**Kick-off memo: AC servo motor for the embroidery frame drive**

An embroidery machine builder needs an AC servo motor with two flying leads to move its embroidery frame through a belt. The motor starts, stops and reverses with every stitch. We will make 20,000 a year. The drive is a separate box that already exists. The machine needs no holding brake.

**Performance**
- 400 W: 1.27 N m at 3,000 rpm, with 3.9 N m peak.
- Rotor inertia at most 0.4 kg cm².
- Belt pull of 245 N across the shaft, 17.5 mm in front of the mounting face, and 70 N along it either way.
- Bearing life of 20,000 hours at rated speed.

**Interfaces, all fixed**
- Flange 60 mm square, pilot 50 h7 and 3 mm high, four 5.5 mm holes on a 70 mm circle. M5 cap screws go in from the motor's side.
- Shaft end 14 h6, reaching 30 mm from the mounting face, with a 5 x 5 x 20 key and an M5 end thread. The pulley must not rub on the motor.
- Drive: three phases, 220 V class, 2.8 A rated and 9 A peak; 5 V at 0.2 A for position feedback.
- Feedback: 2,500 lines, incremental, with commutation signals.
- Plugs: 4-way for power and earth, 15-way for signals, both of 4.14 mm pitch. They must reach a bracket 300 mm away.

**Room and mass**
- At most 150 mm behind the mounting face, inside a 62 mm square opening.
- On one side the cable entry may stand out 20 mm from the body, not counting the bends of the leads.
- At most 1.8 kg.

**Environment and service**
- Lint, oil mist and wiping down: IP65. Ambient up to 40 °C.
- Electrical safety to IEC 60034-1.
- A technician must be able to change the position sensor without disturbing the rotor or its bearings.
- The shaft end arrives protected.

Processes and suppliers are open.

# The design

**1. What the belt and the stitch ask for**

Rated power is 1.27 N m x 314 rad/s = 399 W. The belt pull overhangs the front bearing. With bearing centres 10 and 103 mm behind the mounting face, the front one carries 245 x 120.5 / 93 = 317 N and the rear one 72 N. Low inertia matters as much as torque, because the motor reverses at every stitch.

**2. A slender rotor**

I take a rotor 28 mm over its magnets and 60 mm long. At 55 mm it would give an estimated 3.9 N m at 9 A before losses, so the shaft would miss the peak; 60 mm gives 3.9 x 60 / 55 = 4.25 N m. Rated torque then asks an air-gap shear of 1.27 / (2 x 37 cm³) = 17 kPa.

As a solid steel cylinder it has 0.28 kg cm². Shaft, end plates and bearing races add about 0.07, so 0.35 is an upper figure. A 32 mm rotor for the same torque would be 46 mm long, but by the same sum would have 0.37 + 0.07 = 0.44 kg cm², which is over the limit, and would take 2 mm from the depth of the slots.

Sixteen NdFeB magnets sit in two rows of eight on bonded laminations. Twelve teeth and eight poles cog 24 times a turn, every 15 degrees, so the rows are offset by half of that, 7.5 degrees. One lamination serves both rows: its key tab lies 3.75 degrees off a pole, and the second pack is turned over. A glass band backs up the glue and leaves 0.35 mm of radial clearance in the 29 mm bore.

**3. The largest stator that leaves the mounting screws free**

The stator is 57 mm across in a 60 mm body, which leaves a 1.5 mm wall at the flats. Body screws in the corners are the obvious choice, but the M5 mounting screws need those corners. An M3 screw clear of the stator would stand about 4 mm from the M5 axis, and the heads would collide.

So the body is a cross of four flats, 39 mm wide, with open corner channels. The channel floor lies 4.95 mm from the M5 axis; a cap head needs 4.25. The M3 screws go in the lobes, 26.3 mm out and 16.5 mm along.

The housing is extruded 6063-T6, since the section is constant. The stator is shrunk in with 0.08 mm of interference. At 100 °C the aluminium has outgrown the steel by 11e-6 x 80 x 57 = 0.05 mm, so 0.03 mm is left. With a 1.5 mm wall and a friction of 0.1 that holds some 60 N m against the 3.9 N m peak, but the tolerances of bore and stack aren't set yet and must not use it up.

**4. Copper, iron and insulation in a small slot**

A distributed winding would cross its end turns over several slots and need more length. One coil a tooth keeps each end within 8 mm. Each coil has 43 turns of 0.6 mm wire in five nested layers, which leave a 1.7 mm lane for a 1.3 mm winding needle. Four coils in series make a phase, joined by a ring board.

At an estimated 3.1 ohm between lines, rated copper loss is 3 x 2.8² x 1.55 = 36 W cold, and about 51 W with the copper at 120 °C. Current density is 2.8 / 0.283 = 9.9 A/mm², which is high, so the heat path through the shrunk housing matters.

Flux turns at 4 x 50 = 200 Hz. Plain sheet would lose far more than electrical steel, so the laminations are M400-50A, 0.5 mm thick. Film liners stand 2.5 mm out of each end of the stack for creepage, and a moulded wedge closes each slot and parts its two phases.

**5. One bearing locates, the other floats**

A sealed 6202 sits at the front, held by a circlip. At a 7.6 kN rating its life under the pull across the shaft alone is (7,600 / 317)³ = 13,800 million turns, about 77,000 hours. With 70 N from the belt and 45 N of preload along the shaft as well, the equivalent load is about 400 N and the life about 38,000 hours. A sealed 6000 at the rear slides against a wave washer of 45 N, so heat growth doesn't load the pair. An O-ring in each seat stops the outer ring creeping when warm aluminium lets go of it.

The C45 shaft sees 245 N x 27.5 mm = 6.7 N m at the middle of the front bearing, 20 MPa in 15 mm. Its shoulder is a 0.5 mm cone that starts 5 mm in front of the mounting face, so a pulley with a 0.5 mm chamfer in its bore stops about 1.5 mm off the pilot.

**6. A sensor that comes off alone**

A shaft-end encoder behind a separate coupling would add about 20 mm and bring 141 mm to 161, over the limit. I buy a 35 mm hollow-shaft encoder with its own bearings. It rides on an 8 mm stub, and a leaf spring keeps it from turning.

Four screws hold the rear shield and four others hold the encoder cover. The shield and its bearing stay put when the cover comes off. The hub's set screws are then in the open, and slotted feet trim the zero by 8 degrees each way.

**7. Two leads through one sealed side**

A die-cast lead box lies on one flat. The power lead enters a sealed chamber at its nose, and the cores pass the housing wall by a 14 x 5 mm window. The signal lead leaves the cover through its own grommet. A clamp crimped on each jacket sits in a pocket of the box and takes pull and twist, so no solder joint does.

The earth core goes through the rear shield to a lug on its bare outer face. Three spigot O-rings, squeezed 21%, a gasket, two grommets and a lip seal close the motor.

**8. How each family is made at 20,000 a year**

- Shields, cover and lead box: die-cast A380, with draft and even walls. Registers, bearing seats and the pilot are turned afterwards.
- Housing: extruded, sawn, bored, drilled and tapped.
- Laminations: stamped from strip with bonding varnish, 120 each for stator and rotor. Balance plates: stamped brass.
- End insulators and wedges: moulded PBT-GF30 V0. Shaft cap: moulded LDPE.
- Shaft: turned, milled and ground.
- Gasket and grommets: moulded NBR, for the oil.
- Liners and label: die-cut PET. Ring board: etched FR4. Coils: enamelled copper wire, needle-wound on the teeth.
- Bought: magnets, band, bearings, seals, encoder, key, screws, clamps, plugs and leads.

**9. Assembly order**

1. Bond the stator, fit liners and insulators, wind, push in the wedges, solder the ring board, varnish and bake.
2. Heat the housing to 150 °C and push the stator up to its shoulder.
3. Press plates and packs onto the shaft, glue the magnets, wind the band, balance, and press on the rear bearing.
4. Fit the front bearing and circlip in the front shield, press in the rotor, and screw this end to the housing.
5. Bring in the power cores through gasket, grommet and clamp, and solder the phases down the open rear end.
6. Fit the rear shield, drawing the earth core through it, and screw down the lug.
7. Fit the encoder, plug it in, set its zero live and lock the hub.
8. Close the cover, then fit the signal lead's grommet and clamp, and the lead box.
9. Press in the shaft seal; add key, cap, label and plugs.

**10. Check against the brief**

| Target | Verdict |
|---|---|
| 1.27 N m at 2.8 A, 400 W | To be tested. Estimated 1.44 N m hot, before friction and iron loss |
| 3.9 N m at 9 A | To be tested. Estimated 4.25 N m before losses, which leaves 0.35 N m for them |
| 3,000 rpm on 220 V | To be tested. Estimated back-EMF is 100 V between lines |
| Inertia 0.4 kg cm² | Met, 0.35 at most |
| 245 N across | Met. With a notch factor of 3 the 20 MPa in the shaft become 60, against about 250 MPa for C45 in rotating bending |
| 70 N along | Met, rearward through the press fit of the front bearing's inner ring, where even the least k5 interference, 1 µm, holds about 200 N. A push that way above the 45 N preload can shift the shaft by the circlip's 0.1 mm play |
| 20,000 h | Met for fatigue of the motor's two bearings, with 38,000 h at the front and, at about 130 N on a 4.6 kN rating, over 100,000 h at the rear; grease, seal and the encoder's own bearings to be tested |
| Flange, shaft, feedback and plugs | Met: pilot 49.98 x 3 mm, holes 5.5 on 70 mm, shaft 13.99 x 30 mm, 2,500 lines with commutation at 5 V and 0.2 A, 4 and 15 ways at 4.14 mm |
| 150 mm long, 62 mm opening | Met, 141 mm, and 60.1 mm over the label |
| Cable entry 20 mm | Met, 14.4 mm over the guard sleeve |
| Leads reach 300 mm | Met, the shorter is about 0.4 m |
| 1.8 kg | Estimated 1.7 kg; to be weighed |
| IP65, 40 °C, IEC 60034-1 | To be tested, with winding temperature and earth continuity from shield to shield |
| Sensor change | Met, but the lead box must come off first and its gasket be seated again |
| Protected shaft end | Met, by the cap |
| 20,000 a year | Not shown yet. The processes suit the number, but winding and assembly times and the suppliers' capacity have to be worked out |

Two places have little to spare. The cable window ends 0.5 mm short of the rear O-ring's groove, and the metal between the M3 threads and the stator bore is about 1 mm, and 0.8 mm at the lead box's drilled holes. Position tolerances for the window and these holes must be worked out before release.

design.py (build123d, millimetres) builds the pieces and their assembly, and ends with product, the parts list, where each made piece names the folder of its shop programs. Its other words: bodies: what moves as one, the first standing still; joins: how the copies of a body hold; joints: a tree, each at 0 in the pose drawn; loose: taken away before the rest moves; cables: drawn only; order: each copy with the way it comes from, and how far; show: about six seconds of the product at work; stands: false if it is held, hung or bolted down; mounted: what a wall, door or bench holds; part_of: the larger machine; in_place: wound, tied or threaded where it sits; yearly: how many are made in a year; spec: the ratings, loads, sizes and flows of such a product; drives: what moves each axis; tools: tool points with their payload. Part 1 of 2:

FILE: design.py
"""AC servo motor, 60 mm frame: 400 W, 1.27 N m, 3,000 rpm, IP65, with two flying leads."""

from math import cos, radians, sin, sqrt, tan

from build123d import *


# The motor's pieces are built about its axis, with z toward the rear. Stations count from the mounting face.

# Body section and seams
FRAME = 60
LOBE = 39  # width of each flat
CHANNEL = 23  # the 45 degree floor of a corner channel meets the lobe this far from the axis
LOBE_R, CHANNEL_R = 2, 1
HOUSING_AT, HOUSING_L = 10, 93
RIM_L = 4
COVER_L = 34
REAR_AT = HOUSING_AT + HOUSING_L
COVER_AT = REAR_AT + RIM_L

# Body screws stand like a pinwheel: shield screws in one lobe of each pair, cover screws in the other
SCREW_ALONG, SCREW_OUT = 16.5, 26.3
NOTCH_W = 7
M3, M3_CORE, M3_CLEAR = 3, 2.5, 3.4
M25, M25_CORE, M25_CLEAR = 2.5, 2.05, 2.9
BODY_TAP, BODY_DRILL = 9, 11
DRILL_POINT = 140
LEAD_IN = 0.5
SPIGOT_PLAY = 0.03
PRESS = 0.04
SHRINK = 0.08  # of the stator in its housing; a third of it is left at 100 C
WASHER_T, WASHER_D = 1, 5.6  # spring washer DIN 7980 M3

# Front shield: 60 mm servo flange, pilot 50 h7 x 3, four holes 5.5 on PCD 70
FLANGE_L, FLANGE_R, FLANGE_DRAFT = 7.5, 3.5, 1.7
FLANGE_CREST, EAR_EDGE_R = 6.5, 0.9  # the flange is widest at its parting line
PILOT_D, PILOT_H = 49.98, 3
MOUNT_PCD, MOUNT_D = 70, 5.5
FRONT_SEAT = 5.5  # floor of the screw notches
RECESS_OD, RECESS_ID, RECESS_DEPTH, RECESS_LIP_R = 41, 31, 2.5, 0.6
FRONT_BOSS_D, FRONT_BOSS_END = 41, 18.5
FRONT_POCKET_D, FRONT_POCKET_AT = 48.6, 3
LOBE_CORE, LOBE_CORE_W = ((27, 14.3), (27, 16.3)), 3
WEB_BORE, RELIEF_D, RELIEF_L = 23, 30, 0.5
RIB_W, FRONT_RIBS = 2, 6
CORE_DRAFT, CORE_R, POCKET_R = 3, 0.6, 1.4

# Spigots and their O-rings
FRONT_BORE, WINDING_BORE, STATOR_BORE, COVER_BORE = 54, 56, 57, 52
FRONT_SPIGOT_L, SPIGOT_L, FRONT_BORE_L = 5, 4, 6
CORD, GROOVE_W, GROOVE_DEPTH, GROOVE_FROM = 1.5, 2, 1.18, 1

# Bearings 6202 and 6000, circlip DIN 472 35 x 1.5, shaft seal 15 x 26 x 5; bore, outside, width
FRONT_BEARING, FRONT_BEARING_AT = (15, 35, 11), 4.5
REAR_BEARING, REAR_BEARING_AT = (10, 26, 8), 99
CIRCLIP_GROOVE_D, CIRCLIP_GROOVE_W, CIRCLIP_T = 37, 1.6, 1.5
SEAL, SEAL_AT = (15, 26, 5), -2.5
FRONT_SEAT_D = FRONT_BEARING[1] - 0.02  # N7
WAVE_GAP, WAVE_H, WAVE_T, WAVE_OD, WAVE_ID = 1, 1.7, 0.3, 25.5, 19.5  # preloads both bearings with 45 N
CREEP_DEPTH = 1.3  # an O-ring in each seat, squeezed 13%, keeps the outer ring from creeping when the hot shield lets go of it
FRONT_CREEP_AT, REAR_CREEP_AT = FRONT_BEARING_AT + FRONT_BEARING[2] / 2, REAR_BEARING_AT + REAR_BEARING[2] / 2
CIRCLIP_AT = FRONT_BEARING_AT + FRONT_BEARING[2]
WAVE_AT = REAR_BEARING_AT + REAR_BEARING[2]

# Rear shield behind its rim
REAR_BOSS_D, REAR_POCKET_D, REAR_HOLE_D = 32, 47.6, 14
REAR_SEAT_D = REAR_BEARING[1] + 0.01
REAR_WEB = WAVE_AT + WAVE_GAP - REAR_AT
REAR_END = RIM_L + SPIGOT_L
STUD_BOSS_D, EARTH_ANGLE, REAR_RIBS = 7, 130, (30, 210, 330)
PASSAGE_D, PASSAGE_PCD, PASSAGE_ANGLE = 6, 40, 175  # the earth core comes through here, lug first
LUG_T, LUG_BARREL_D, LUG_ANGLE, EARTH_RUN, STAR_WASHER_T = 0.8, 3, 245, 16.5, 0.4

# Encoder cover
COVER_DRAFT, COVER_EDGE_R = 0.7, 1
COVER_ROOM_D, COVER_ROOM_DRAFT, COVER_FLOOR = 51, 1.8, 2.5
COVER_BORE_L = SPIGOT_L + 0.5
MOUTH_NOTCH_L, END_NOTCH_L, NOTCH_EDGE_R = 4.3, 5.5, 1.2
COVER_PAD_AT, COVER_PAD_W, COVER_PAD_FROM = 22.5, 7, 14.5  # thickens the wall for the lead box's screw

# Stator: 12 teeth, 120 bonded laminations
ELECTRICAL_STEEL = "electrical steel M400-50A"  # to EN 10106, insulated with bonding varnish; stator and rotor take the same grade
TEETH, SHEET, SHEETS = 12, 0.5, 120
HALF_SLOT = 180 / TEETH
STACK_AT, STACK_L = 27, SHEET * SHEETS
STACK_END = STACK_AT + STACK_L
AIR_BORE, TOOTH_W, SLOT_MOUTH = 29, 4.2, 2
SHOE_AT, SLOT_FLOOR, SLOT_R = 15.3, 25.9, 0.4
STACK_NOTCH_D = 1.2

# Insulation for 220 V: 2.5 of creepage from wire to iron, at the slot's mouth and at both ends
LINER_T, LINER_OVER = 0.2, 2.5
WEDGE_HEAD_TO, WEDGE_T, WEDGE_TIP_T, WEDGE_PLAY, WEDGE_LEAD = 16.6, 1.3, 1, 0.05, 0.8
INSULATOR_OD, INSULATOR_H, INSULATOR_WALL, INSULATOR_DRAFT, SADDLE_R = 55.6, 8, 1.3, 0.7, 2
GATE_FLAT = INSULATOR_OD / 2 - 0.6  # behind a slot, where the wall is thickest
CHEEK_FROM, CHEEK_TO, CHEEK_H = 15, 16.6, 6
PEG_D, PEG_H, PEG_PCD, PEG_ANGLES = 1.2, 1.6, 53.8, (15, 135, 255)
PEG_NOTCH_D, PEG_NOTCH_PCD = 2, 54.4

# Coil: 43 turns of 0.6 wire in five nested layers, four coils in series a phase, in star
# The layers leave a lane of 1.7 down each slot for the winder's needle, which is 1.3 wide
COPPER, COPPER_PLUS, WIRE_PITCH = 0.6, 0.006, 0.68  # IEC 60317-13, grade 2: 0.679 over the enamel at most
LAYER_PITCH = WIRE_PITCH * sqrt(3) / 2
END_AT, END_LIFT, SKIP_LIFT = LINER_OVER - 0.4, 0.12, 0.7  # layers nest along the flanks; at the ends they cross, and each starts its bend later
LAYERS = ((0, 25), (25, 2), (2, 19), (13, 2), (2, 7))  # first and last pass of each, in half pitches from the slot's floor
COIL_L = STACK_L + 2 * LINER_OVER
COIL_IN = TOOTH_W / 2 + LINER_T + WIRE_PITCH / 2
COIL_START = (SLOT_FLOOR - LINER_T - WIRE_PITCH / 2 - COIL_IN * sin(radians(HALF_SLOT))) / cos(radians(HALF_SLOT))
BOARD_AT = STACK_END + INSULATOR_H
BOARD_OD, BOARD_ID, BOARD_T = INSULATOR_OD, 33, 1.2
TAIL_HOLE, CORE_HOLE, PHASE_PAD_AT = 0.8, 1.2, 22
TAIL_END = BOARD_AT + BOARD_T + 0.5 - (STACK_AT + STACK_END) / 2
TAILS = ((COIL_START, COIL_IN), (COIL_START - LAYERS[-1][1] * WIRE_PITCH / 2, -COIL_IN - LAYER_PITCH * (len(LAYERS) - 1)))
PHASE_TEETH = {"U": 5, "V": 6, "W": 7}

# Rotor: 8 poles, on two bonded packs. Their tab lies half the skew off a pole, and the second pack is turned over
POLES, SKEW = 8, 7.5
ROTOR_D, CORE_FLAT, CORE_BORE = 28, 11, 16
PACK_L = STACK_L / 2  # stacked to height, within 0.25
TAB_W, TAB_H, TAB_R, KEYWAY_W, KEYWAY_DEPTH = 3.9, 0.9, 0.25, 4, 1
MAGNET_W, MAGNET_L, MAGNET_EDGE = 8.2, 29.6, 1.2
MAGNET_RIB_H, MAGNET_PLAY = 0.7, 0.05
BAND_T = 0.15
PLATE_D, PLATE_T = 27, 2

# Shaft: end 14 h6 x 30 with an M5 hole, key DIN 6885 5 x 5 x 20; its shoulder keeps a pulley off the pilot
SHAFT_D, SHAFT_OUT, SHAFT_STEP = 13.99, 30, -5
KEY_W, KEY_L, KEY_AT, KEYSEAT_DEPTH, KEY_ANGLE = 5, 20, -17.5, 3, -48
KEYSEAT_W, KEYSEAT_L = KEY_W - 0.03, KEY_L + 0.2  # P9
END_TAP, END_CORE, END_TAP_L, END_DRILL_L = 5, 4.2, 10, 13
COLLAR_D, SHOULDER_D, STUB_D, SHAFT_END = 19, 13, 7.99, 125
KEYWAY_FROM, KEYWAY_TO = STACK_AT - PLATE_T + 0.2, STACK_END + PLATE_T + KEYWAY_W
JOURNAL_OVER = 0.01  # k5

# Encoder: 35 mm, 2,500 lines with commutation tracks. It rides on the shaft on bearings of its own,
# and a leaf spring with slotted feet keeps it from turning. Heights count from the rear shield's face
ENCODER_AT = REAR_AT + REAR_END
ENCODER_D, ENCODER_FROM, ENCODER_H, ENCODER_PCD = 35, 6, 18, 42
HUB_D, HUB_FROM, HUB_COLLAR_TO, HUB_NECK_D, HUB_TO = 14, 0.5, 5.5, 12, 20
HUB_BORE, HUB_BORE_TO = 8, 17
SET_SCREW_AT, SET_SCREW_L, SET_SCREW_ANGLES = 2.8, 3, (0, 90)
LEAF_T, LEAF_H, LEAF_OD, LEAF_ID, LEAF_BEND_R = 0.3, 5, 34, 26, 0.6
FOOT_W, FOOT_OUT, TRIM = 13, 24.6, 8  # the slots trim the zero by 8 degrees each way
LEAF_STUD_D, LEAF_STUD_HEAD_D = 2, 3.6
FOOT_WASHER_D, FOOT_WASHER_T = 6, 0.5
SOCKET_AT, SOCKET_FLAT, SOCKET_W, SOCKET_H, SOCKET_WALL, SOCKET_DEPTH, ENCODER_PLUG_L = 15, 15.5, 10, 4.5, 1, 3, 7
SOCKET_OUT = SOCKET_FLAT + SOCKET_WALL + SOCKET_H / 2
PAIR_D, LOOP_R, LOOP_BEND_R = 1, 21.5, 4.5

# Lead box on the far flat; its own z points away from the motor, its y toward the rear
BOX_AT, BOX_H, BOX_WALL, BOX_DRAFT, BOX_CORE_DRAFT = 73.5, 8.8, 1.6, 2, 3.5
GASKET_T, GASKET_SET, STOP_D = 1.5, 1.2, 5
BOX_W, BOX_LAND, BOX_LEAN, BOX_WIDE_L, BOX_L, BOX_TAIL_W = 38, 0.6, 29, 18, 58, 20
BOX_SCREW_AT, BOX_SCREW_OFF, BOX_NOTCH_W, BOX_SEAT = 8, 16.4, 6.6, 1.2
BOX_TAP, BOX_DRILL = 4.4, 5.1
CHAMBER_L, TAIL_SCREW_AT, TAIL_BOSS_D = 29, 53, 8
WINDOW_AT, WINDOW_L, WINDOW_W = 23.5, 5, 14
BUSH_WALL, BUSH_L = 0.9, 1.5
SIGNAL_AT, SIGNAL_W, SIGNAL_L, SIGNAL_LAND, SIGNAL_FLANGE_L, SIGNAL_NECK = 42.5, 14, 8, 1.5, 3, 4
SIGNAL_HOLE_D, GUARD_SLEEVE_D, GUARD_SLEEVE_L = 7.2, 7, 6  # a sleeve keeps the signal lead off the edge of the box's hole
GROMMET_W, GROMMET_NECK, GROMMET_FLANGE_W, GROMMET_FLANGE_L = 9, 1.75, 12, 3
LEAD_D, CORE_D, CORE_PITCH, GRIP, CORE_BEND_R = 6, 1.6, 1.8, 0.4, 5
LEAD_UP, JACKET_IN = 3.7, 15.5
FAN_AT = 1.8  # the cores fan out this far behind the jacket's end
EARTH_RISE_AT = 21.2  # the earth core turns to the rear short of V's solder joint

# A two-ear clamp is crimped onto each jacket, and its ears lie in a pocket of the box, which takes pull, push and twist
CLAMP_ID, CLAMP_T, CLAMP_L, CLAMP_SPAN, CLAMP_EAR_T, CLAMP_PLAY = 5.3, 0.5, 5, 12.4, 2, 0.15
CRADLE_AT, CRADLE_W, CRADLE_WALL, CRADLE_GAP, CRADLE_FROM = GROMMET_NECK + GROMMET_FLANGE_L + 0.1, 13.4, 1.5, 7.2, 1.8
CLAMP_AT = CRADLE_AT + CRADLE_WALL + 2 * CLAMP_PLAY

# Label and shaft cap
LABEL_L, LABEL_W, LABEL_R, LABEL_T, LABEL_AT = 41, 31, 2, 0.1, 50
CAP_AT, CAP_L, CAP_D, CAP_WALL, CAP_DRAFT, CAP_EDGE_R = SHAFT_STEP, 29, 16, 0.9, 0.5, 1.3
RIDGE_W, RIDGE_H, RIDGE_L, RIDGE_END_R = 7.4, 10.4, 26.5, 1
CAP_PIP_D, CAP_PIP_DEPTH = 2, 0.2

# Plugs: Mini Universal Mate-N-Lok, 4.14 pitch
WAY_PITCH, SILO_W, SILO_L, PLUG_L = 4.14, 3.7, 10, 23.7
CONTACT_D, CONTACT_AT, CONTACT_L = 2.2, 1.5, 15
LATCH_W, GUARD_W, GUARD_H, WING_AT, WING_L = 3.6, 0.9, 1.2, 16, 2.5
SHELL_AT, SHELL_L, SEAM_FROM, SEAM_TO = 21.2, 25.5, 8, 20
MARKER_D, MARKER_L, BUNDLE_R = 3.5, 9, 10
SLEEVE_D, SLEEVE_L = 7.8, 17
HANK_R, TIE_WIRE = 4.3, 1.4


def polar(r, angle):
    return r * cos(radians(angle)), r * sin(radians(angle))


def turned(point, angle):
    return tuple(Vector(*point).rotate(Axis.Z, angle))[:2]


def lean(depth, angle):
    return depth * tan(radians(angle))


QUARTERS = (0, 90, 180, 270)
SHIELD_SCREWS = [turned((SCREW_OUT, -SCREW_ALONG), a) for a in QUARTERS]
COVER_SCREWS = [turned((SCREW_OUT, SCREW_ALONG), a) for a in QUARTERS]
MOUNT_HOLES = [polar(MOUNT_PCD / 2, a + 45) for a in QUARTERS]
ENCODER_ANGLES = (90, 270)
ENCODER_SCREWS = [polar(ENCODER_PCD / 2, a) for a in ENCODER_ANGLES]
EARTH_SCREW = polar(ENCODER_PCD / 2, EARTH_ANGLE)
TOOTH_ANGLES = [360 / TEETH * k for k in range(TEETH)]
POLE_ANGLES = [360 / POLES * k for k in range(POLES)]
PASSAGE = polar(PASSAGE_PCD / 2, PASSAGE_ANGLE)
TAIL_LANE = (TAILS[0][1] + turned(TAILS[1], 2 * HALF_SLOT)[1]) / 2  # the W core passes midway between the clipped tails of two coils
MAGNET_ANGLES = [a + side * SKEW / 2 for side in (-1, 1) for a in POLE_ANGLES]
BOX_SCREWS = [(-BOX_SCREW_OFF, BOX_SCREW_AT), (BOX_SCREW_OFF, BOX_SCREW_AT)]
COVER_SIDE = FRAME / 2 - lean(BOX_AT + TAIL_SCREW_AT - COVER_AT, COVER_DRAFT)
SIGNAL_SIDE = FRAME / 2 - lean(BOX_AT + SIGNAL_AT - COVER_AT, COVER_DRAFT)


def half_section(*points):
    """A closed (radius, z) outline, to be revolved about z."""
    with BuildSketch(Plane.XZ) as section:
        Polygon(*points, align=None)
    return section.sketch


def ring(outside, inside, z=0):
    with BuildSketch(Plane.XY.offset(z)) as face:
        Circle(outside / 2)
        Circle(inside / 2, mode=Mode.SUBTRACT)
    return face.sketch


def body_corners():
    """The body's outline as (x, y, corner radius)."""
    quarter = [(FRAME / 2, LOBE / 2, LOBE_R), (CHANNEL, LOBE / 2, CHANNEL_R), (LOBE / 2, CHANNEL, CHANNEL_R), (LOBE / 2, FRAME / 2, LOBE_R)]
    return [(*turned((x, y), a), r) for a in QUARTERS for x, y, r in quarter]


def rounded_outline(corners, z=0):
    """A polygon of (x, y, corner radius)."""
    with BuildSketch(Plane.XY.offset(z)) as face:
        Polygon(*[c[:2] for c in corners], align=None)
        for x, y, r in corners:
            if r:
                fillet(face.vertices().sort_by_distance((x, y, 0))[0], r)
    return face.sketch


def spigot(bore, root, length, way):
    """The (radius, z) points of a spigot with its O-ring groove and lead-in, from its root to its end."""
    r, groove = (bore - SPIGOT_PLAY) / 2, bore / 2 - GROOVE_DEPTH
    steps = [(r, 0), (r, GROOVE_FROM), (groove, GROOVE_FROM), (groove, GROOVE_FROM + GROOVE_W), (r, GROOVE_FROM + GROOVE_W), (r, length - LEAD_IN), (r - LEAD_IN, length)]
    return [(x, root + way * z) for x, z in steps]


def creep_groove(bearing, middle):
    """The (radius, z) outline of the O-ring's groove in a bearing seat."""
    r, a, b = bearing[1] / 2 + CREEP_DEPTH, middle - GROOVE_W / 2, middle + GROOVE_W / 2
    return half_section((0, a), (r, a), (r, b), (0, b))


def tapped_hole(d, core, tap, drill):
    """A blind tapped hole that runs from z = 0 to -z."""
    point = core / 2 / tan(radians(DRILL_POINT / 2))
    with BuildPart(mode=Mode.PRIVATE) as hole:
        revolve(half_section((0, 0), (d / 2, 0), (d / 2, -tap), (core / 2, -tap), (core / 2, -drill), (0, -drill - point)), Axis.Z)
    return hole.part


def far_flat(station, across=0, out=FRAME / 2):
    """A plane on the flat that carries the lead box, looking away from the motor."""
    return Plane(origin=(-out, across, station), x_dir=(0, -1, 0), z_dir=(-1, 0, 0))


def screw_notches(z, side):
    """The cover's notches round four screw heads; side -1 for the shield screws, 1 for the cover screws."""
    with BuildSketch(Plane.XY.offset(z)) as notches:
        with PolarLocations(0, 4):
            with Locations((SCREW_OUT - NOTCH_W / 2 - 0.2 + 10, side * (SCREW_ALONG - NOTCH_W / 2 - 0.2 + 10))):
                RectangleRounded(20, 20, NOTCH_W / 2)
    return notches.sketch


def make_front_shield():
    seat, end, spigot_end = FRONT_SEAT_D / 2, FRONT_BOSS_END, HOUSING_AT + FRONT_SPIGOT_L
    seal_floor, relief = SEAL_AT + SEAL[2], FRONT_BEARING_AT - RELIEF_L
    side = FRAME - 2 * lean(FLANGE_CREST - FRONT_SEAT, FLANGE_DRAFT)
    with BuildPart() as shield:
        with BuildSketch(Plane.XY.offset(FLANGE_CREST)) as crest:
            RectangleRounded(FRAME, FRAME, FLANGE_R + (FRAME - side) / 2)
        extrude(amount=FLANGE_L - FLANGE_CREST, taper=FLANGE_DRAFT)
        fillet(shield.edges().group_by(Axis.Z)[-1], EAR_EDGE_R)
        extrude(crest.sketch, FRONT_SEAT - FLANGE_CREST, taper=FLANGE_DRAFT)
        with BuildSketch(Plane.XY.offset(FRONT_SEAT)) as ears:
            RectangleRounded(side, side, FLANGE_R)
            with PolarLocations(0, 4):
                with Locations((SCREW_OUT + NOTCH_W / 2, -SCREW_ALONG)):
                    SlotCenterToCenter(NOTCH_W, NOTCH_W - 0.4, mode=Mode.SUBTRACT)
            fillet([v for v in ears.vertices() if abs(max(abs(v.X), abs(v.Y)) - side / 2) < 0.01 and min(abs(v.X), abs(v.Y)) < CHANNEL], 0.8)
        extrude(amount=-FRONT_SEAT, taper=FLANGE_DRAFT)
        extrude(rounded_outline(body_corners(), FLANGE_CREST), HOUSING_AT - FLANGE_CREST, taper=FLANGE_DRAFT)
        # The lobes without a screw are cored out
        with BuildSketch(Plane.XY.offset(HOUSING_AT)):
            with PolarLocations(0, 4):
                SlotCenterPoint(*LOBE_CORE, LOBE_CORE_W)
        extrude(amount=FRONT_POCKET_AT - HOUSING_AT, taper=CORE_DRAFT, mode=Mode.SUBTRACT)
        # Pilot with its ring-shaped recess
        revolve(half_section((0, 0), (0, -PILOT_H), (PILOT_D / 2 - 0.3, -PILOT_H), (PILOT_D / 2, -PILOT_H + 0.3), (PILOT_D / 2, 0)), Axis.Z)
        floor = RECESS_DEPTH - PILOT_H
        revolve(half_section((RECESS_ID / 2, -PILOT_H), (RECESS_OD / 2, -PILOT_H), (RECESS_OD / 2 - 0.5, floor), (RECESS_ID / 2 + 0.5, floor)), Axis.Z, mode=Mode.SUBTRACT)
        fillet(shield.edges().filter_by(GeomType.CIRCLE).filter_by_position(Axis.Z, floor, floor), 1)
        fillet(shield.edges().filter_by(GeomType.CIRCLE).filter_by_position(Axis.Z, -PILOT_H, -PILOT_H).sort_by(SortBy.RADIUS)[:2], RECESS_LIP_R)
        # Spigot, bearing boss, and the ribbed pocket between them
        revolve(half_section((0, HOUSING_AT), *spigot(FRONT_BORE, HOUSING_AT, FRONT_SPIGOT_L, 1), (0, spigot_end)), Axis.Z)
        with BuildSketch(Plane.XY.offset(spigot_end)):
            Circle(FRONT_BOSS_D / 2)
        extrude(amount=end - spigot_end, taper=CORE_DRAFT)
        with BuildSketch(Plane.XY.offset(spigot_end)) as pockets:
            add(ring(FRONT_POCKET_D, FRONT_BOSS_D))
            with PolarLocations(FRONT_BOSS_D / 2, FRONT_RIBS):
                Rectangle(FRONT_BOSS_D / 2, RIB_W, mode=Mode.SUBTRACT)
            fillet(pockets.vertices(), POCKET_R)
        extrude(amount=FRONT_POCKET_AT - spigot_end, taper=CORE_DRAFT, mode=Mode.SUBTRACT)
        fillet(shield.faces().filter_by(Plane.XY).filter_by_position(Axis.Z, FRONT_POCKET_AT - 0.01, FRONT_POCKET_AT + 0.01).edges(), CORE_R)
        # Seal seat, bearing seat, and the grooves for circlip and O-ring
        revolve(half_section(
            (0, -PILOT_H), (SEAL[1] / 2 + 0.4, -PILOT_H), (SEAL[1] / 2, -PILOT_H + 0.4), (SEAL[1] / 2, seal_floor), (WEB_BORE / 2, seal_floor),
            (WEB_BORE / 2, relief), (RELIEF_D / 2, relief), (RELIEF_D / 2, FRONT_BEARING_AT), (seat, FRONT_BEARING_AT), (seat, CIRCLIP_AT),
            (CIRCLIP_GROOVE_D / 2, CIRCLIP_AT), (CIRCLIP_GROOVE_D / 2, CIRCLIP_AT + CIRCLIP_GROOVE_W), (seat, CIRCLIP_AT + CIRCLIP_GROOVE_W),
            (seat, end - LEAD_IN), (seat + LEAD_IN, end), (0, end)), Axis.Z, mode=Mode.SUBTRACT)
        revolve(creep_groove(FRONT_BEARING, FRONT_CREEP_AT), Axis.Z, mode=Mode.SUBTRACT)
        with Locations(*MOUNT_HOLES):
            Hole(MOUNT_D / 2)
        with Locations(*SHIELD_SCREWS):
            Hole(M3_CLEAR / 2)
    return shield.part


def make_housing():
    front, room, seat, shoulder = FRONT_BORE / 2, WINDING_BORE / 2, STATOR_BORE / 2, STACK_AT - HOUSING_AT
    with BuildPart() as housing:
        extrude(rounded_outline(body_corners()), HOUSING_L)
        # Front register, room for the end turns, stator shoulder and stator seat, which is the rear register too
        revolve(half_section((0, 0), (front + LEAD_IN, 0), (front, LEAD_IN), (front, FRONT_BORE_L), (room, FRONT_BORE_L), (room, shoulder), (seat, shoulder),
                             (seat, HOUSING_L - LEAD_IN), (seat + LEAD_IN, HOUSING_L), (0, HOUSING_L)), Axis.Z, mode=Mode.SUBTRACT)
        body_hole = tapped_hole(M3, M3_CORE, BODY_TAP, BODY_DRILL)
        with Locations(*[Pos(x, y) * Rot(180, 0, 0) for x, y in SHIELD_SCREWS], *[Pos(x, y, HOUSING_L) for x, y in SHIELD_SCREWS + COVER_SCREWS]):
            add(body_hole, mode=Mode.SUBTRACT)
        # Window for the power cores and holes for the lead box
        box = far_flat(BOX_AT - HOUSING_AT)
        with BuildSketch(far_flat(BOX_AT + WINDOW_AT - HOUSING_AT)):
            SlotOverall(WINDOW_W, WINDOW_L)
        extrude(amount=-WINDOW_L, mode=Mode.SUBTRACT)
        with Locations(*[box * Pos(x, y) for x, y in BOX_SCREWS]):
            add(tapped_hole(M25, M25_CORE, BOX_TAP, BOX_DRILL), mode=Mode.SUBTRACT)
    return housing.part


def make_rear_shield():
    seat = REAR_SEAT_D / 2
    with BuildPart() as shield:
        extrude(rounded_outline(body_corners()), RIM_L, taper=FLANGE_DRAFT)
        # Two spigots, the bearing boss and the encoder's face
        revolve(half_section((0, 0), *spigot(STATOR_BORE, 0, SPIGOT_L, -1), (0, -SPIGOT_L)), Axis.Z)
        revolve(half_section((0, RIM_L), *spigot(COVER_BORE, RIM_L, SPIGOT_L, 1), (0, REAR_END)), Axis.Z)
        draft = lean(SPIGOT_L, CORE_DRAFT)
        revolve(half_section((REAR_BOSS_D / 2, -SPIGOT_L), (REAR_POCKET_D / 2, -SPIGOT_L), (REAR_POCKET_D / 2 - draft, 0), (REAR_BOSS_D / 2 + draft, 0)), Axis.Z, mode=Mode.SUBTRACT)
        # Pockets between the ribs and the bosses for the encoder's screws and the earth screw
        with BuildPart(mode=Mode.SUBTRACT) as pockets:
            with BuildSketch() as plan:
                add(ring(REAR_POCKET_D - 2 * draft, REAR_BOSS_D + 2 * draft))
                for angle, width in ((90, STUD_BOSS_D), (270, STUD_BOSS_D), (EARTH_ANGLE, STUD_BOSS_D), *[(a, RIB_W) for a in REAR_RIBS]):
                    with PolarLocations(ENCODER_PCD / 2, 1, angle):
                        Rectangle(ENCODER_PCD / 2, width, mode=Mode.SUBTRACT)
                fillet(plan.vertices(), POCKET_R)
            extrude(amount=REAR_WEB, taper=CORE_DRAFT)
            fillet(pockets.edges().group_by(Axis.Z)[-1], CORE_R)
        revolve(half_section((0, -SPIGOT_L), (seat + LEAD_IN, -SPIGOT_L), (seat, LEAD_IN - SPIGOT_L), (seat, REAR_WEB),
                             (REAR_HOLE_D / 2, REAR_WEB), (REAR_HOLE_D / 2, REAR_END), (0, REAR_END)), Axis.Z, mode=Mode.SUBTRACT)
        with Locations(*SHIELD_SCREWS, *COVER_SCREWS):
            Hole(M3_CLEAR / 2)
        revolve(creep_groove(REAR_BEARING, REAR_CREEP_AT - REAR_AT), Axis.Z, mode=Mode.SUBTRACT)
        with Locations(*ENCODER_SCREWS, EARTH_SCREW):
            Hole(M3 / 2)
        with Locations(PASSAGE):
            Hole(PASSAGE_D / 2)
    return shield.part


def cover_shell():
    """The encoder cover as it is cast."""
    room_l = COVER_L - COVER_FLOOR
    with BuildPart() as cover:
        extrude(rounded_outline(body_corners()), COVER_L, taper=COVER_DRAFT)
        extrude(screw_notches(COVER_L, 1), -END_NOTCH_L, taper=CORE_DRAFT, mode=Mode.SUBTRACT)
        fillet(cover.edges(Select.NEW).filter_by_position(Axis.Z, COVER_L - END_NOTCH_L + 1, COVER_L - 1), NOTCH_EDGE_R)
        fillet(cover.edges().group_by(Axis.Z)[-1], COVER_EDGE_R)
        extrude(screw_notches(0, -1), MOUTH_NOTCH_L, taper=CORE_DRAFT, mode=Mode.SUBTRACT)
        # The encoder's room, with a pad for the lead box's screw
        with BuildPart(mode=Mode.SUBTRACT) as room:
            with BuildSketch():
                Circle(COVER_ROOM_D / 2)
            extrude(amount=room_l, taper=COVER_ROOM_DRAFT)
            fillet(room.edges().group_by(Axis.Z)[-1], 1.5)
        with BuildSketch(Plane.XY.offset(room_l)):
            with Locations((-COVER_PAD_AT - 2, 0)):
                RectangleRounded(6, COVER_PAD_W + 2, 2)
        extrude(amount=COVER_PAD_FROM - room_l, taper=CORE_DRAFT)
    return cover.part


def make_encoder_cover():
    with BuildPart() as cover:
        add(cover_shell())
        # Register for the rear shield's spigot
        revolve(half_section((0, 0), (COVER_BORE / 2 + LEAD_IN, 0), (COVER_BORE / 2, LEAD_IN), (COVER_BORE / 2, COVER_BORE_L), (0, COVER_BORE_L)), Axis.Z, mode=Mode.SUBTRACT)
        with Locations(*COVER_SCREWS):
            Hole(M3_CLEAR / 2)
        # Window through which the signal lead and its plug are threaded, and a blind hole for the lead box's screw
        with BuildSketch(far_flat(BOX_AT + SIGNAL_AT - COVER_AT)):
            SlotOverall(SIGNAL_W, SIGNAL_L)
        extrude(amount=-SIGNAL_L, mode=Mode.SUBTRACT)
        with Locations(far_flat(BOX_AT + TAIL_SCREW_AT - COVER_AT).location):
            add(tapped_hole(M25, M25_CORE, BOX_TAP, BOX_DRILL), mode=Mode.SUBTRACT)
    return cover.part


def slot_corners(floor=SLOT_FLOOR, inset=0):
    """One side of a stator slot that lies along x: where the tooth's flank begins and where it meets the floor."""
    flank = TOOTH_W / 2 + inset
    return turned((SHOE_AT, -flank), HALF_SLOT), (floor, lean(floor, HALF_SLOT) - flank / cos(radians(HALF_SLOT)))


def slot_outline():
    """A stator slot with its mouth, as (x, y, corner radius)."""
    shoe, floor = slot_corners()
    lip = (SHOE_AT - SLOT_MOUTH / 2 * sin(radians(HALF_SLOT))) / cos(radians(HALF_SLOT))
    side = [(AIR_BORE / 2 - 1, SLOT_MOUTH / 2, 0.3), (lip, SLOT_MOUTH / 2, 0.3), (*shoe, 0.3), (*floor, SLOT_R)]
    return [(x, -y, r) for x, y, r in side] + side[::-1]


def make_stator_lamination():
    with BuildPart() as lamination:
        with BuildSketch():
            add(ring(STATOR_BORE + SHRINK, AIR_BORE))
            with PolarLocations(0, TEETH, HALF_SLOT):
                add(rounded_outline(slot_outline()), mode=Mode.SUBTRACT)
            with PolarLocations(STATOR_BORE / 2, 3):  # notches that clock the stack
                Circle(STACK_NOTCH_D / 2, mode=Mode.SUBTRACT)
        extrude(amount=SHEET)
    return lamination.part


def liner_corners(inset):
    """The liner's outside, or what lies within it by inset: it covers the floor, both flanks and the backs of both shoes."""
    tip = lean(SHOE_AT, HALF_SLOT) - SLOT_MOUTH / 2 / cos(radians(HALF_SLOT))
    side = [(*turned((SHOE_AT + inset, -tip), HALF_SLOT), 0), (*turned((SHOE_AT + inset, -TOOTH_W / 2 - inset), HALF_SLOT), SLOT_R - inset),
            (*slot_corners(SLOT_FLOOR - inset, inset)[1], SLOT_R - inset)]
    return side + [(x, -y, r) for x, y, r in side[::-1]]


def make_slot_liner():
    with BuildPart() as liner:
        extrude(rounded_outline(liner_corners(0) + liner_corners(LINER_T)[::-1]), COIL_L, dir=(0, 0, 1))
    return liner.part


def wedge_corners():
    """One side of the wedge as (across, out from the axis, corner radius): its head lies on the liner's lips, its blade in the needle's lane."""
    back, flank = SHOE_AT + LINER_T + WEDGE_PLAY, TOOTH_W / 2 + LINER_T + WEDGE_PLAY
    heel, shoulder = (turned((x, -flank), HALF_SLOT)[::-1] for x in (back, WEDGE_HEAD_TO))
    lip, root = (WEDGE_T / 2, heel[1] + lean(heel[0] - WEDGE_T / 2, HALF_SLOT)), (WEDGE_T / 2, shoulder[1] + lean(shoulder[0] - WEDGE_T / 2, HALF_SLOT))
    return [(*lip, 0), (*heel, SLOT_R - LINER_T), (*shoulder, 0), (*root, 0.3), (WEDGE_TIP_T / 2, SLOT_FLOOR - LINER_T - 2 * WEDGE_PLAY, 0.3)]


def make_slot_wedge():
    """Lies along y, with its blade toward z. It shuts the slot's mouth and parts the two phases in the slot."""
    side = wedge_corners()
    (_, shoulder, _), (_, tip, _) = side[2], side[-1]
    with BuildPart() as wedge:
        extrude(Plane.XZ * rounded_outline(side + [(-x, z, r) for x, z, r in side[::-1]]), COIL_L / 2, both=True)
        with BuildSketch(Plane.YZ):  # lead-in at both ends
            Polygon(*[(way * y, z) for way in (1, -1) for y, z in ((COIL_L / 2, 0), (COIL_L / 2, shoulder), (COIL_L / 2 - WEDGE_LEAD, tip + WEDGE_PLAY))[::way]], align=None)
        extrude(amount=TOOTH_W, both=True, mode=Mode.INTERSECT)
    return wedge.part


def make_end_insulator():
    """Its slots lie along x and y."""
    floor = SLOT_FLOOR + WEDGE_PLAY
    saddle_h, corner = END_AT + TOOTH_W / 2 + LINER_T, slot_corners(floor)[1]
    with BuildPart() as insulator:
        # The wall covers the yoke, backs the liners' ends and carries the ring board
        with BuildSketch():
            Circle(INSULATOR_OD / 2)
            with Locations((0, GATE_FLAT)):  # a flat sinks the gate's vestige below the rim, clear of the housing
                Rectangle(INSULATOR_OD, INSULATOR_OD, align=(Align.CENTER, Align.MIN), mode=Mode.SUBTRACT)
        extrude(amount=INSULATOR_H, taper=INSULATOR_DRAFT)
        with BuildSketch():
            Polygon(*[turned((corner[0], side * corner[1]), a) for a in TOOTH_ANGLES for side in (-1, 1)], align=None)
        extrude(amount=INSULATOR_H, taper=-INSULATOR_DRAFT, mode=Mode.SUBTRACT)
        # A hollow saddle on each tooth, over which the end turns lie, with a cheek toward the bore
        with BuildPart(mode=Mode.PRIVATE) as tooth:
            with BuildSketch(Plane.YZ.offset(CHEEK_FROM)) as saddle:
                Rectangle(TOOTH_W, saddle_h, align=(Align.CENTER, Align.MIN))
                fillet(saddle.vertices().group_by(Axis.Y)[-1], SADDLE_R)
            extrude(amount=INSULATOR_OD / 2 - INSULATOR_WALL / 2 - CHEEK_FROM)
            with BuildSketch():
                with Locations((CHEEK_FROM, 0)):
                    Rectangle(CHEEK_TO - CHEEK_FROM, TOOTH_W, align=(Align.MIN, Align.CENTER))
            extrude(amount=CHEEK_H, taper=INSULATOR_DRAFT)
            with BuildSketch():
                with Locations(((CHEEK_TO + SLOT_FLOOR) / 2, 0)):
                    SlotOverall(SLOT_FLOOR - CHEEK_TO, TOOTH_W - 2 * INSULATOR_WALL)
            extrude(amount=saddle_h - INSULATOR_WALL - 0.2, taper=2 * INSULATOR_DRAFT, mode=Mode.SUBTRACT)
        with PolarLocations(0, TEETH, HALF_SLOT):
            add(tooth.part)
        with Locations(*[(*polar(PEG_PCD / 2, a - HALF_SLOT), INSULATOR_H) for a in PEG_ANGLES]):
            Cylinder(PEG_D / 2, PEG_H, align=(Align.CENTER, Align.CENTER, Align.MIN))
    return insulator.part


def coil_passes():
    """The wire's passes along the tooth's flanks, one after the other, as (layer, x, y)."""
    return [(k, COIL_START - n * WIRE_PITCH / 2, (-1) ** (k + n) * (COIL_IN + k * LAYER_PITCH))
            for k, (first, last) in enumerate(LAYERS) for way in [(-1) ** k] for n in range(first, last + way, way)]


def coil_path():
    """The wire's edges from tail to tail. An end turn that skips back over its own layer rides higher."""
    passes, edges, end = coil_passes(), [], Vector(*TAILS[0], TAIL_END)
    with BuildLine(mode=Mode.PRIVATE):
        for n, ((layer, *here), (next_layer, *across)) in enumerate(zip(passes, passes[1:]), 1):
            lift = END_LIFT * (layer + next_layer) / 2 + SKIP_LIFT * (abs(here[0] - across[0]) > WIRE_PITCH)
            z = (-1) ** n * (STACK_L / 2 + END_AT + lift)
            edges.append(Line(end, (*here, z)))
            end = Vector(*across, z)
            edges.append(TangentArc((*here, z), end, tangent=(0, 0, z)))
        edges.append(Line(end, (*TAILS[1], TAIL_END)))
    return [edge.edge() for edge in edges]


def make_coil():
    """Wound about x, on a tooth, with both tails toward the ring board. The copper is drawn at its upper limit; its enamel fills the pitch."""
    with BuildPart() as coil:
        with BuildSketch(Plane.XY.offset(TAIL_END)):
            with Locations(TAILS[0]):
                Circle((COPPER + COPPER_PLUS) / 2)
        sweep(path=Wire(coil_path()))
    return coil.part


def make_ring_board():
    with BuildPart() as board:
        with BuildSketch():
            add(ring(BOARD_OD, BOARD_ID))
            with Locations(*[turned(tail, a) for a in TOOTH_ANGLES for tail in TAILS]):
                Circle(TAIL_HOLE / 2, mode=Mode.SUBTRACT)
            with Locations(*[polar(PHASE_PAD_AT, TOOTH_ANGLES[k]) for k in PHASE_TEETH.values()]):
                Circle(CORE_HOLE / 2, mode=Mode.SUBTRACT)
            with Locations(*[polar(PEG_NOTCH_PCD / 2, a) for a in PEG_ANGLES]):
                Circle(PEG_NOTCH_D / 2, mode=Mode.SUBTRACT)
        extrude(amount=BOARD_T)
    return board.part


def shaft_steps():
    """The shaft's diameters from the drive end, each with the station at which it ends."""
    return [(SHAFT_D, SHAFT_STEP), (FRONT_BEARING[0] + JOURNAL_OVER, CIRCLIP_AT), (COLLAR_D, STACK_AT - PLATE_T), (CORE_BORE + PRESS, STACK_END + PLATE_T + 1),
            (SHOULDER_D, REAR_BEARING_AT), (REAR_BEARING[0] + JOURNAL_OVER, WAVE_AT + 1), (STUB_D, SHAFT_END)]


def shaft_profile():
    """The (radius, z) points of the shaft, with a lead-in on every step."""
    steps, points, start = shaft_steps(), [], -SHAFT_OUT
    for before, (d, end), after in zip([(0, 0)] + steps, steps, steps[1:] + [(0, 0)]):
        rise, fall = (step if step < 1.1 * LEAD_IN else LEAD_IN for step in (max(d - other[0], 0) / 2 for other in (before, after)))
        points += [(d / 2 - rise, start), (d / 2, start + rise), (d / 2, end - fall), (d / 2 - fall, end)]
        start = end
    return [p for p, q in zip(points, points[1:] + [(0, 0)]) if abs(p[0] - q[0]) + abs(p[1] - q[1]) > 0.001]


def make_shaft():
    with BuildPart() as shaft:
        revolve(half_section((0, -SHAFT_OUT), *shaft_profile(), (0, SHAFT_END)), Axis.Z)
        with BuildSketch(Plane.YZ.offset(SHAFT_D / 2 - KEYSEAT_DEPTH)):
            with Locations((0, KEY_AT)):
                SlotOverall(KEYSEAT_L, KEYSEAT_W, rotation=90)
        extrude(amount=KEYSEAT_DEPTH, mode=Mode.SUBTRACT)
        with BuildSketch(Plane.YZ.offset(CORE_BORE / 2 - KEYWAY_DEPTH)):  # clocks both packs
            with Locations((0, (KEYWAY_FROM + KEYWAY_TO) / 2)):
                SlotOverall(KEYWAY_TO - KEYWAY_FROM, KEYWAY_W, rotation=90)
        extrude(amount=2 * KEYWAY_DEPTH, mode=Mode.SUBTRACT)
        with Locations(Pos(0, 0, -SHAFT_OUT) * Rot(180, 0, 0)):
            add(tapped_hole(END_TAP, END_CORE, END_TAP_L, END_DRILL_L), mode=Mode.SUBTRACT)
    return shaft.part


def rotor_outline():
    """A flat for each magnet and a rib between them, as (x, y, corner radius)."""
    half = 180 / POLES
    x, y = turned((CORE_FLAT, MAGNET_W / 2 + MAGNET_PLAY), -half)
    rib = [(x, y, 0), (x + MAGNET_RIB_H, y, 0.25), (x + MAGNET_RIB_H, -y, 0.25), (x, -y, 0)]
    return [(*turned((x, y), a + half - SKEW / 2), r) for a in POLE_ANGLES for x, y, r in rib]


def make_rotor_lamination():
    with BuildPart() as lamination:
        with BuildSketch():
            add(rounded_outline(rotor_outline()))
            Circle(CORE_BORE / 2, mode=Mode.SUBTRACT)
            with Locations((CORE_BORE / 2, 0)):
                RectangleRounded(2 * TAB_H, TAB_W, TAB_R)
        extrude(amount=SHEET)
    return lamination.part


def make_magnet():
    with BuildPart() as magnet:
        with BuildSketch():
            with BuildLine():
                edge = Polyline((MAGNET_EDGE, -MAGNET_W / 2), (0, -MAGNET_W / 2), (0, MAGNET_W / 2), (MAGNET_EDGE, MAGNET_W / 2))
                ThreePointArc(edge @ 1, (ROTOR_D / 2 - CORE_FLAT, 0), edge @ 0)
            make_face()
        extrude(amount=MAGNET_L / 2, both=True)
    return magnet.part


def make_tube(outside, inside, length):
    with BuildPart() as tube:
        extrude(ring(outside, inside), length)
    return tube.part


def make_balance_plate():
    with BuildPart() as plate:
        extrude(ring(PLATE_D, CORE_BORE), PLATE_T)
    return plate.part


def make_key():
    with BuildPart() as key:
        with BuildSketch():
            SlotOverall(KEY_L, KEY_W)
            Circle(M3 / 2, mode=Mode.SUBTRACT)  # jacking hole
        extrude(amount=KEY_W)
        chamfer([e for f in key.faces().filter_by(Axis.Z) for e in f.outer_wire().edges()], 0.25)
    return key.part


def cap_form(inset):
    """The cap's outside, or what lies within it by inset: a taper with a round nose, and a ridge over the key that ends short of it."""
    with BuildPart() as form:
        with BuildSketch():
            RectangleRounded(RIDGE_H - inset, RIDGE_W - 2 * inset, 1.3 - inset, align=(Align.MIN, Align.CENTER))
        extrude(amount=RIDGE_L - inset, taper=CAP_DRAFT)
        fillet(form.edges().group_by(Axis.Z)[-1], RIDGE_END_R - inset)
        with BuildSketch():
            Circle(CAP_D / 2 - inset)
        extrude(amount=CAP_L - inset, taper=CAP_DRAFT)
        fillet(form.edges().group_by(Axis.Z)[-1], CAP_EDGE_R - inset)
    return form.part


def make_shaft_cap():
    """Open at z = 0; its taper is stretched 0.25 by the end of the shaft."""
    with BuildPart() as cap:
        add(cap_form(0))
        add(cap_form(CAP_WALL), mode=Mode.SUBTRACT)
        with BuildSketch(Plane.XY.offset(CAP_L)):
            Circle(CAP_PIP_D / 2)
        extrude(amount=-CAP_PIP_DEPTH, taper=45, mode=Mode.SUBTRACT)
    return cap.part


def make_label():
    with BuildPart() as label:
        with BuildSketch():
            RectangleRounded(LABEL_W, LABEL_L, LABEL_R)
        extrude(amount=LABEL_T)
    return label.part


def box_half_width(y):
    return BOX_W / 2 - max(y - BOX_WIDE_L, 0) * (BOX_W - BOX_TAIL_W) / 2 / (BOX_L - BOX_WIDE_L)


def box_corners(z, inset, front, back):
    """The lead box in plan at height z, inside its sloping sides by inset, between two stations of its own."""
    draft = lean(z, BOX_CORE_DRAFT if inset else BOX_DRAFT)
    stations = [front + draft, *[BOX_WIDE_L] * (front < BOX_WIDE_L), back - draft]
    side = [(box_half_width(y) - lean(max(z - BOX_LAND, 0), BOX_LEAN) - inset, y) for y in stations]
    return [(x, y, 0) for x, y in side] + [(-x, y, 0) for x, y in side[::-1]]


def box_sections(top, inset, front, back):
    return [rounded_outline(box_corners(z, inset, front, back), z) for z in (0, BOX_LAND, top)]

def make_lead_box():
    """Die cast, so that it spans from screw to screw without lifting off its gasket."""
    roof, inset = BOX_H - BOX_WALL, BOX_WALL / cos(radians(BOX_LEAN))
    flange_at, pocket_l = SIGNAL_FLANGE_L - GASKET_SET, CLAMP_L + 4 * CLAMP_PLAY
    with BuildPart() as box:
        loft(box_sections(BOX_H, 0, 0, BOX_L), ruled=True)
        fillet(box.edges().group_by(Axis.Z)[-1], 0.8)
        # The sealed chamber for the power cores, and the open tail
        for front, back in ((BOX_WALL, CHAMBER_L - BOX_WALL), (CHAMBER_L, BOX_L - BOX_WALL)):
            with BuildPart(mode=Mode.SUBTRACT) as room:
                loft(box_sections(roof, inset, front, back), ruled=True)
                fillet(room.edges().group_by(Axis.Z)[-1], CORE_R)
        # The cradle backs the power grommet, and has a pocket for the clamp's ears
        with BuildPart():
            with BuildSketch(Plane.XY.offset(CRADLE_FROM)):
                with Locations(*[(side * (CRADLE_W + CRADLE_GAP) / 4, CLAMP_AT + CLAMP_L / 2) for side in (-1, 1)]):
                    RectangleRounded((CRADLE_W - CRADLE_GAP) / 2, pocket_l + 2 * CRADLE_WALL, 0.4)
            extrude(amount=roof + 0.2 - CRADLE_FROM, taper=-CORE_DRAFT)
            with BuildSketch(Plane.XY.offset(CRADLE_FROM)):
                with Locations((0, CLAMP_AT + CLAMP_L / 2)):
                    Rectangle(2 * CRADLE_W, pocket_l)
            extrude(amount=LEAD_UP + CLAMP_EAR_T / 2 + CLAMP_PLAY - CRADLE_FROM, taper=CORE_DRAFT, mode=Mode.SUBTRACT)
        fillet(box.edges(Select.NEW), CORE_R)
        # A notch for each front screw, walled off from the chamber
        with BuildPart():
            with BuildSketch():
                with Locations(*[(x * 1.4, y) for x, y in BOX_SCREWS]):
                    SlotCenterToCenter(0.8 * BOX_SCREW_OFF, BOX_NOTCH_W + 2 * 1.2)
            extrude(amount=BOX_H, taper=-BOX_CORE_DRAFT)
            loft(box_sections(roof + 0.4, 0.4, 1, BOX_L), ruled=True, mode=Mode.INTERSECT)
        with BuildSketch(Plane.XY.offset(BOX_H)):
            with Locations(*[(x * 1.4, y) for x, y in BOX_SCREWS]):
                SlotCenterToCenter(0.8 * BOX_SCREW_OFF, BOX_NOTCH_W)
        extrude(amount=BOX_SEAT - BOX_H, taper=BOX_CORE_DRAFT, mode=Mode.SUBTRACT)
        # A stop round each front screw stands on the housing and sets the gasket's squeeze
        with BuildSketch():
            with Locations(*BOX_SCREWS):
                Circle(STOP_D / 2)
        extrude(amount=-GASKET_SET, taper=BOX_CORE_DRAFT)
        # A sleeve presses the signal grommet's flange and holds the lead's clamp; a web ties it to the tail screw's boss
        foot = COVER_SIDE - FRAME / 2 - GASKET_SET
        with BuildSketch(Plane.XY.offset(flange_at)):
            with Locations((0, SIGNAL_AT)):
                SlotOverall(SIGNAL_W + 2 * SIGNAL_LAND, SIGNAL_L + 2 * SIGNAL_LAND)
        extrude(amount=roof + 0.2 - flange_at, taper=-BOX_CORE_DRAFT)
        with BuildSketch(Plane.XY.offset(flange_at)):
            with Locations((0, TAIL_SCREW_AT - TAIL_BOSS_D / 2)):
                Rectangle(TAIL_BOSS_D / 2 + 1, 3)
        extrude(amount=roof + 0.2 - flange_at, taper=-BOX_CORE_DRAFT)
        with BuildSketch(Plane.XY.offset(flange_at)):
            with Locations((0, SIGNAL_AT)):
                SlotOverall(SIGNAL_W, SIGNAL_L)
        extrude(amount=roof - flange_at, taper=BOX_CORE_DRAFT, mode=Mode.SUBTRACT)
        with BuildSketch(Plane.XY.offset(foot)):
            with Locations((0, TAIL_SCREW_AT)):
                Circle(TAIL_BOSS_D / 2)
        extrude(amount=roof + 0.2 - foot, taper=-CORE_DRAFT)
        with BuildSketch(Plane.XY.offset(BOX_H)):
            with Locations((0, TAIL_SCREW_AT)):
                Circle(BOX_NOTCH_W / 2 - 0.2)
        extrude(amount=BOX_SEAT - BOX_H, taper=BOX_CORE_DRAFT, mode=Mode.SUBTRACT)
        # The signal lead's hole, rounded where the lead bends
        with BuildSketch(Plane.XY.offset(roof)):
            with Locations((0, SIGNAL_AT)):
                Circle(SIGNAL_HOLE_D / 2)
        extrude(amount=BOX_WALL, taper=-BOX_CORE_DRAFT, mode=Mode.SUBTRACT)
        fillet(box.edges(Select.LAST).filter_by(GeomType.CIRCLE).sort_by(Axis.Z)[-1], 1)
        # Gate in the nose for the power grommet
        with BuildSketch(Plane.XZ.offset(1)):
            Trapezoid(GROMMET_W, roof, 90 - CORE_DRAFT, align=(Align.CENTER, Align.MIN))
        extrude(amount=-BOX_WALL - 2.5, mode=Mode.SUBTRACT)
        with Locations(*BOX_SCREWS, (0, TAIL_SCREW_AT)):
            Hole(M25_CLEAR / 2)
    return box.part


def make_box_gasket():
    with BuildPart() as gasket:
        with BuildSketch():
            add(rounded_outline(box_corners(0, 0, 0, CHAMBER_L)))
            with Locations(*[(x * 1.4, y) for x, y in BOX_SCREWS]):
                SlotCenterToCenter(0.8 * BOX_SCREW_OFF, STOP_D + 0.4, mode=Mode.SUBTRACT)
        extrude(amount=GASKET_T)
        # A bush lines the housing's window, so that the cores don't chafe
        with BuildSketch(Plane.XY.shift_origin((0, WINDOW_AT, 0))):
            SlotOverall(WINDOW_W, WINDOW_L)
        extrude(amount=-BUSH_L)
        with BuildSketch(Plane.XY.shift_origin((0, WINDOW_AT, 0))):
            SlotOverall(WINDOW_W - 2 * BUSH_WALL, WINDOW_L - 2 * BUSH_WALL)
        extrude(amount=BUSH_L + GASKET_T, both=True, mode=Mode.SUBTRACT)
    return gasket.part


def make_power_grommet():
    """Built along its bore; the box squeezes it onto the lead, and its flange holds it behind the nose."""
    high = BOX_H - BOX_WALL + 0.2
    with BuildPart() as grommet:
        with BuildSketch():
            Trapezoid(GROMMET_W + GRIP, high, 90 - CORE_DRAFT, align=(Align.CENTER, Align.MIN))
        extrude(amount=-GROMMET_NECK)
        with BuildSketch(Plane.XY.offset(-GROMMET_NECK)):
            Rectangle(GROMMET_FLANGE_W, high, align=(Align.CENTER, Align.MIN))
        extrude(amount=-GROMMET_FLANGE_L)
        with Locations((0, LEAD_UP)):
            Hole((LEAD_D - GRIP) / 2)
    return grommet.part


def make_signal_grommet():
    """Its neck stops the cover's window, and the box squeezes its flange onto the cover."""
    with BuildPart() as grommet:
        with BuildSketch():
            SlotOverall(SIGNAL_W + 2 * GRIP, SIGNAL_L + GRIP)
        extrude(amount=-SIGNAL_NECK)
        chamfer(grommet.edges().group_by(Axis.Z)[0], 0.4)
        with BuildSketch():
            SlotOverall(SIGNAL_W + 2 * SIGNAL_LAND, SIGNAL_L + 2 * SIGNAL_LAND)
        extrude(amount=SIGNAL_FLANGE_L + 0.8)
        Hole((LEAD_D - GRIP) / 2)
    return grommet.part


def make_lead_clamp():
    """Drawn as it is crimped, sunk into the jacket, with its ears along x."""
    with BuildPart() as clamp:
        with BuildSketch():
            Circle(CLAMP_ID / 2 + CLAMP_T)
            SlotOverall(CLAMP_SPAN, CLAMP_EAR_T)
            Circle(CLAMP_ID / 2, mode=Mode.SUBTRACT)
            with GridLocations(CLAMP_SPAN - CLAMP_EAR_T, 0, 2, 1):
                Circle(CLAMP_EAR_T / 2 - CLAMP_T, mode=Mode.SUBTRACT)
        extrude(amount=CLAMP_L)
    return clamp.part


def make_screw(d, length, head_d, head_h, key=0):
    """A socket cap screw with a key's size, else a pan head with a cross recess."""
    with BuildPart() as screw:
        tip = 0.12 * d
        revolve(half_section((0, -length), (d / 2 - tip, -length), (d / 2, tip - length), (d / 2, 0), (head_d / 2, 0), (head_d / 2, head_h), (0, head_h)), Axis.Z)
        fillet(screw.edges().group_by(Axis.Z)[-1], head_h * (0.1 if key else 0.55))
        with BuildSketch(Plane.XY.offset(head_h)):
            if key:
                RegularPolygon(key / 2, 6, major_radius=False)
            else:
                Rectangle(d, 0.2 * d)
                Rectangle(0.2 * d, d)
        extrude(amount=-0.55 * head_h, mode=Mode.SUBTRACT)
    return screw.part


def make_spring_washer():
    """Drawn flat, as the screw leaves it."""
    with BuildPart() as washer:
        extrude(ring(WASHER_D, M3 + 0.1), WASHER_T)
        Box(WASHER_D, 0.3, 3 * WASHER_T, align=(Align.MIN, Align.CENTER, Align.CENTER), mode=Mode.SUBTRACT)
    return washer.part


def make_set_screw():
    with BuildPart() as screw:
        revolve(half_section((0, 0), (M3 / 2, 0), (M3 / 2, 0.36 - SET_SCREW_L), (M3 / 2 - 0.36, -SET_SCREW_L), (0, -SET_SCREW_L)), Axis.Z)
        with BuildSketch():
            RegularPolygon(0.75, 6, major_radius=False)
        extrude(amount=-1.2, mode=Mode.SUBTRACT)
    return screw.part


def race_d(bearing):
    return bearing[0] + 0.32 * (bearing[1] - bearing[0])


def ball_track(bearing, play):
    """The balls, drawn as one ring that lies in both races"""
    with BuildPart() as track:
        with Locations((0, 0, bearing[2] / 2)):
            Torus(race_d(bearing) / 2, bearing[2] / 8 + play)
    return track.part


def make_inner_ring(bearing):
    with BuildPart() as inner:
        extrude(ring(race_d(bearing), bearing[0]), bearing[2])
        add(ball_track(bearing, 0))
    return inner.part


def make_outer_ring(bearing):
    with BuildPart() as outer:
        extrude(ring(bearing[1], race_d(bearing) + 0.5), bearing[2])
        chamfer(outer.edges().filter_by(GeomType.CIRCLE).group_by(SortBy.RADIUS)[-1], 0.3)
        add(ball_track(bearing, 0.02), mode=Mode.SUBTRACT)
    return outer.part


def make_o_ring(bore):
    with BuildPart() as o_ring:
        Torus((bore + CORD) / 2, CORD / 2)
    return o_ring.part


def make_shaft_seal():
    lip, r, w = SEAL[0] / 2, SEAL[1] / 2 + 0.1, SEAL[2]
    with BuildPart() as seal:
        revolve(half_section((lip + 0.1, 0), (lip + 1.2, 0), (lip + 1.6, 0.5), (r - 2.4, 0.5), (r - 2, 0), (r - 0.3, 0), (r, 0.3), (r, w - 0.5), (r - 0.3, w), (r - 1.3, w), (r - 1.3, 1.6),
                             (lip + 1.7, 1.6), (lip + 1.7, w - 0.6), (lip + 0.5, w - 0.6), (lip - 0.2, w - 1.5), (lip + 0.7, 1.2)), Axis.Z)
    return seal.part


def make_circlip():
    with BuildPart() as clip:
        with BuildSketch():
            Circle(CIRCLIP_GROOVE_D / 2)
            with Locations((0.7, 0)):
                Circle(CIRCLIP_GROOVE_D / 2 - 2.7, mode=Mode.SUBTRACT)
            lugs = [polar(15.4, a) for a in (-20, 20)]
            with Locations(*lugs):
                Circle(2.5)
                Circle(1.25, mode=Mode.SUBTRACT)
            Polygon((0, 0), polar(22, -11), polar(22, 11), align=None, mode=Mode.SUBTRACT)
        extrude(amount=CIRCLIP_T)
    return clip.part


def make_wave_washer():
    """Three waves, drawn at their free height."""
    rise = (WAVE_H - WAVE_T) / 2
    with BuildPart() as washer:
        rims = [Edge.make_spline([(*polar(d / 2, a), rise * (1 + cos(radians(3 * a)))) for a in range(0, 360, 15)], periodic=True) for d in (WAVE_ID, WAVE_OD)]
        extrude(Face.make_surface_from_curves(*rims), WAVE_T, dir=(0, 0, 1))
    return washer.part


def make_encoder():
    """The fixed part: body, lid, two studs that carry the leaf spring, and a socket that opens sideways, toward -y."""
    top, socket_at = ENCODER_FROM + ENCODER_H, (SOCKET_OUT, 0, SOCKET_AT)
    with BuildPart() as encoder:
        with BuildSketch(Plane.XY.offset(ENCODER_FROM)):
            Circle(ENCODER_D / 2)
            with Locations((SOCKET_FLAT, 0)):
                Rectangle(ENCODER_D, ENCODER_D, align=(Align.MIN, Align.CENTER), mode=Mode.SUBTRACT)
        extrude(amount=ENCODER_H)
        chamfer(encoder.edges().group_by(Axis.Z)[-1], LEAD_IN)
        extrude(ring(ENCODER_D + 1, ENCODER_D - 0.6, top - 1.5), 0.3, mode=Mode.SUBTRACT)
        for d, z, length in ((LEAF_STUD_HEAD_D, LEAF_H, ENCODER_FROM - LEAF_H), (LEAF_STUD_D, LEAF_H, -LEAF_T), (LEAF_STUD_HEAD_D, LEAF_H - LEAF_T, -1)):
            with BuildSketch(Plane.XY.offset(z)):
                with PolarLocations((LEAF_OD + LEAF_ID) / 4, 2):
                    Circle(d / 2)
            extrude(amount=length)
        with Locations(socket_at):
            Box(SOCKET_H + 2 * SOCKET_WALL, 2 * SOCKET_DEPTH, SOCKET_W + 2 * SOCKET_WALL, align=(Align.CENTER, Align.MIN, Align.CENTER))
            Box(SOCKET_H, SOCKET_DEPTH, SOCKET_W, align=(Align.CENTER, Align.MIN, Align.CENTER), mode=Mode.SUBTRACT)
        Cylinder(HUB_NECK_D / 2 + 0.05, HUB_TO + LEAD_IN, align=(Align.CENTER, Align.CENTER, Align.MIN), mode=Mode.SUBTRACT)
    return encoder.part
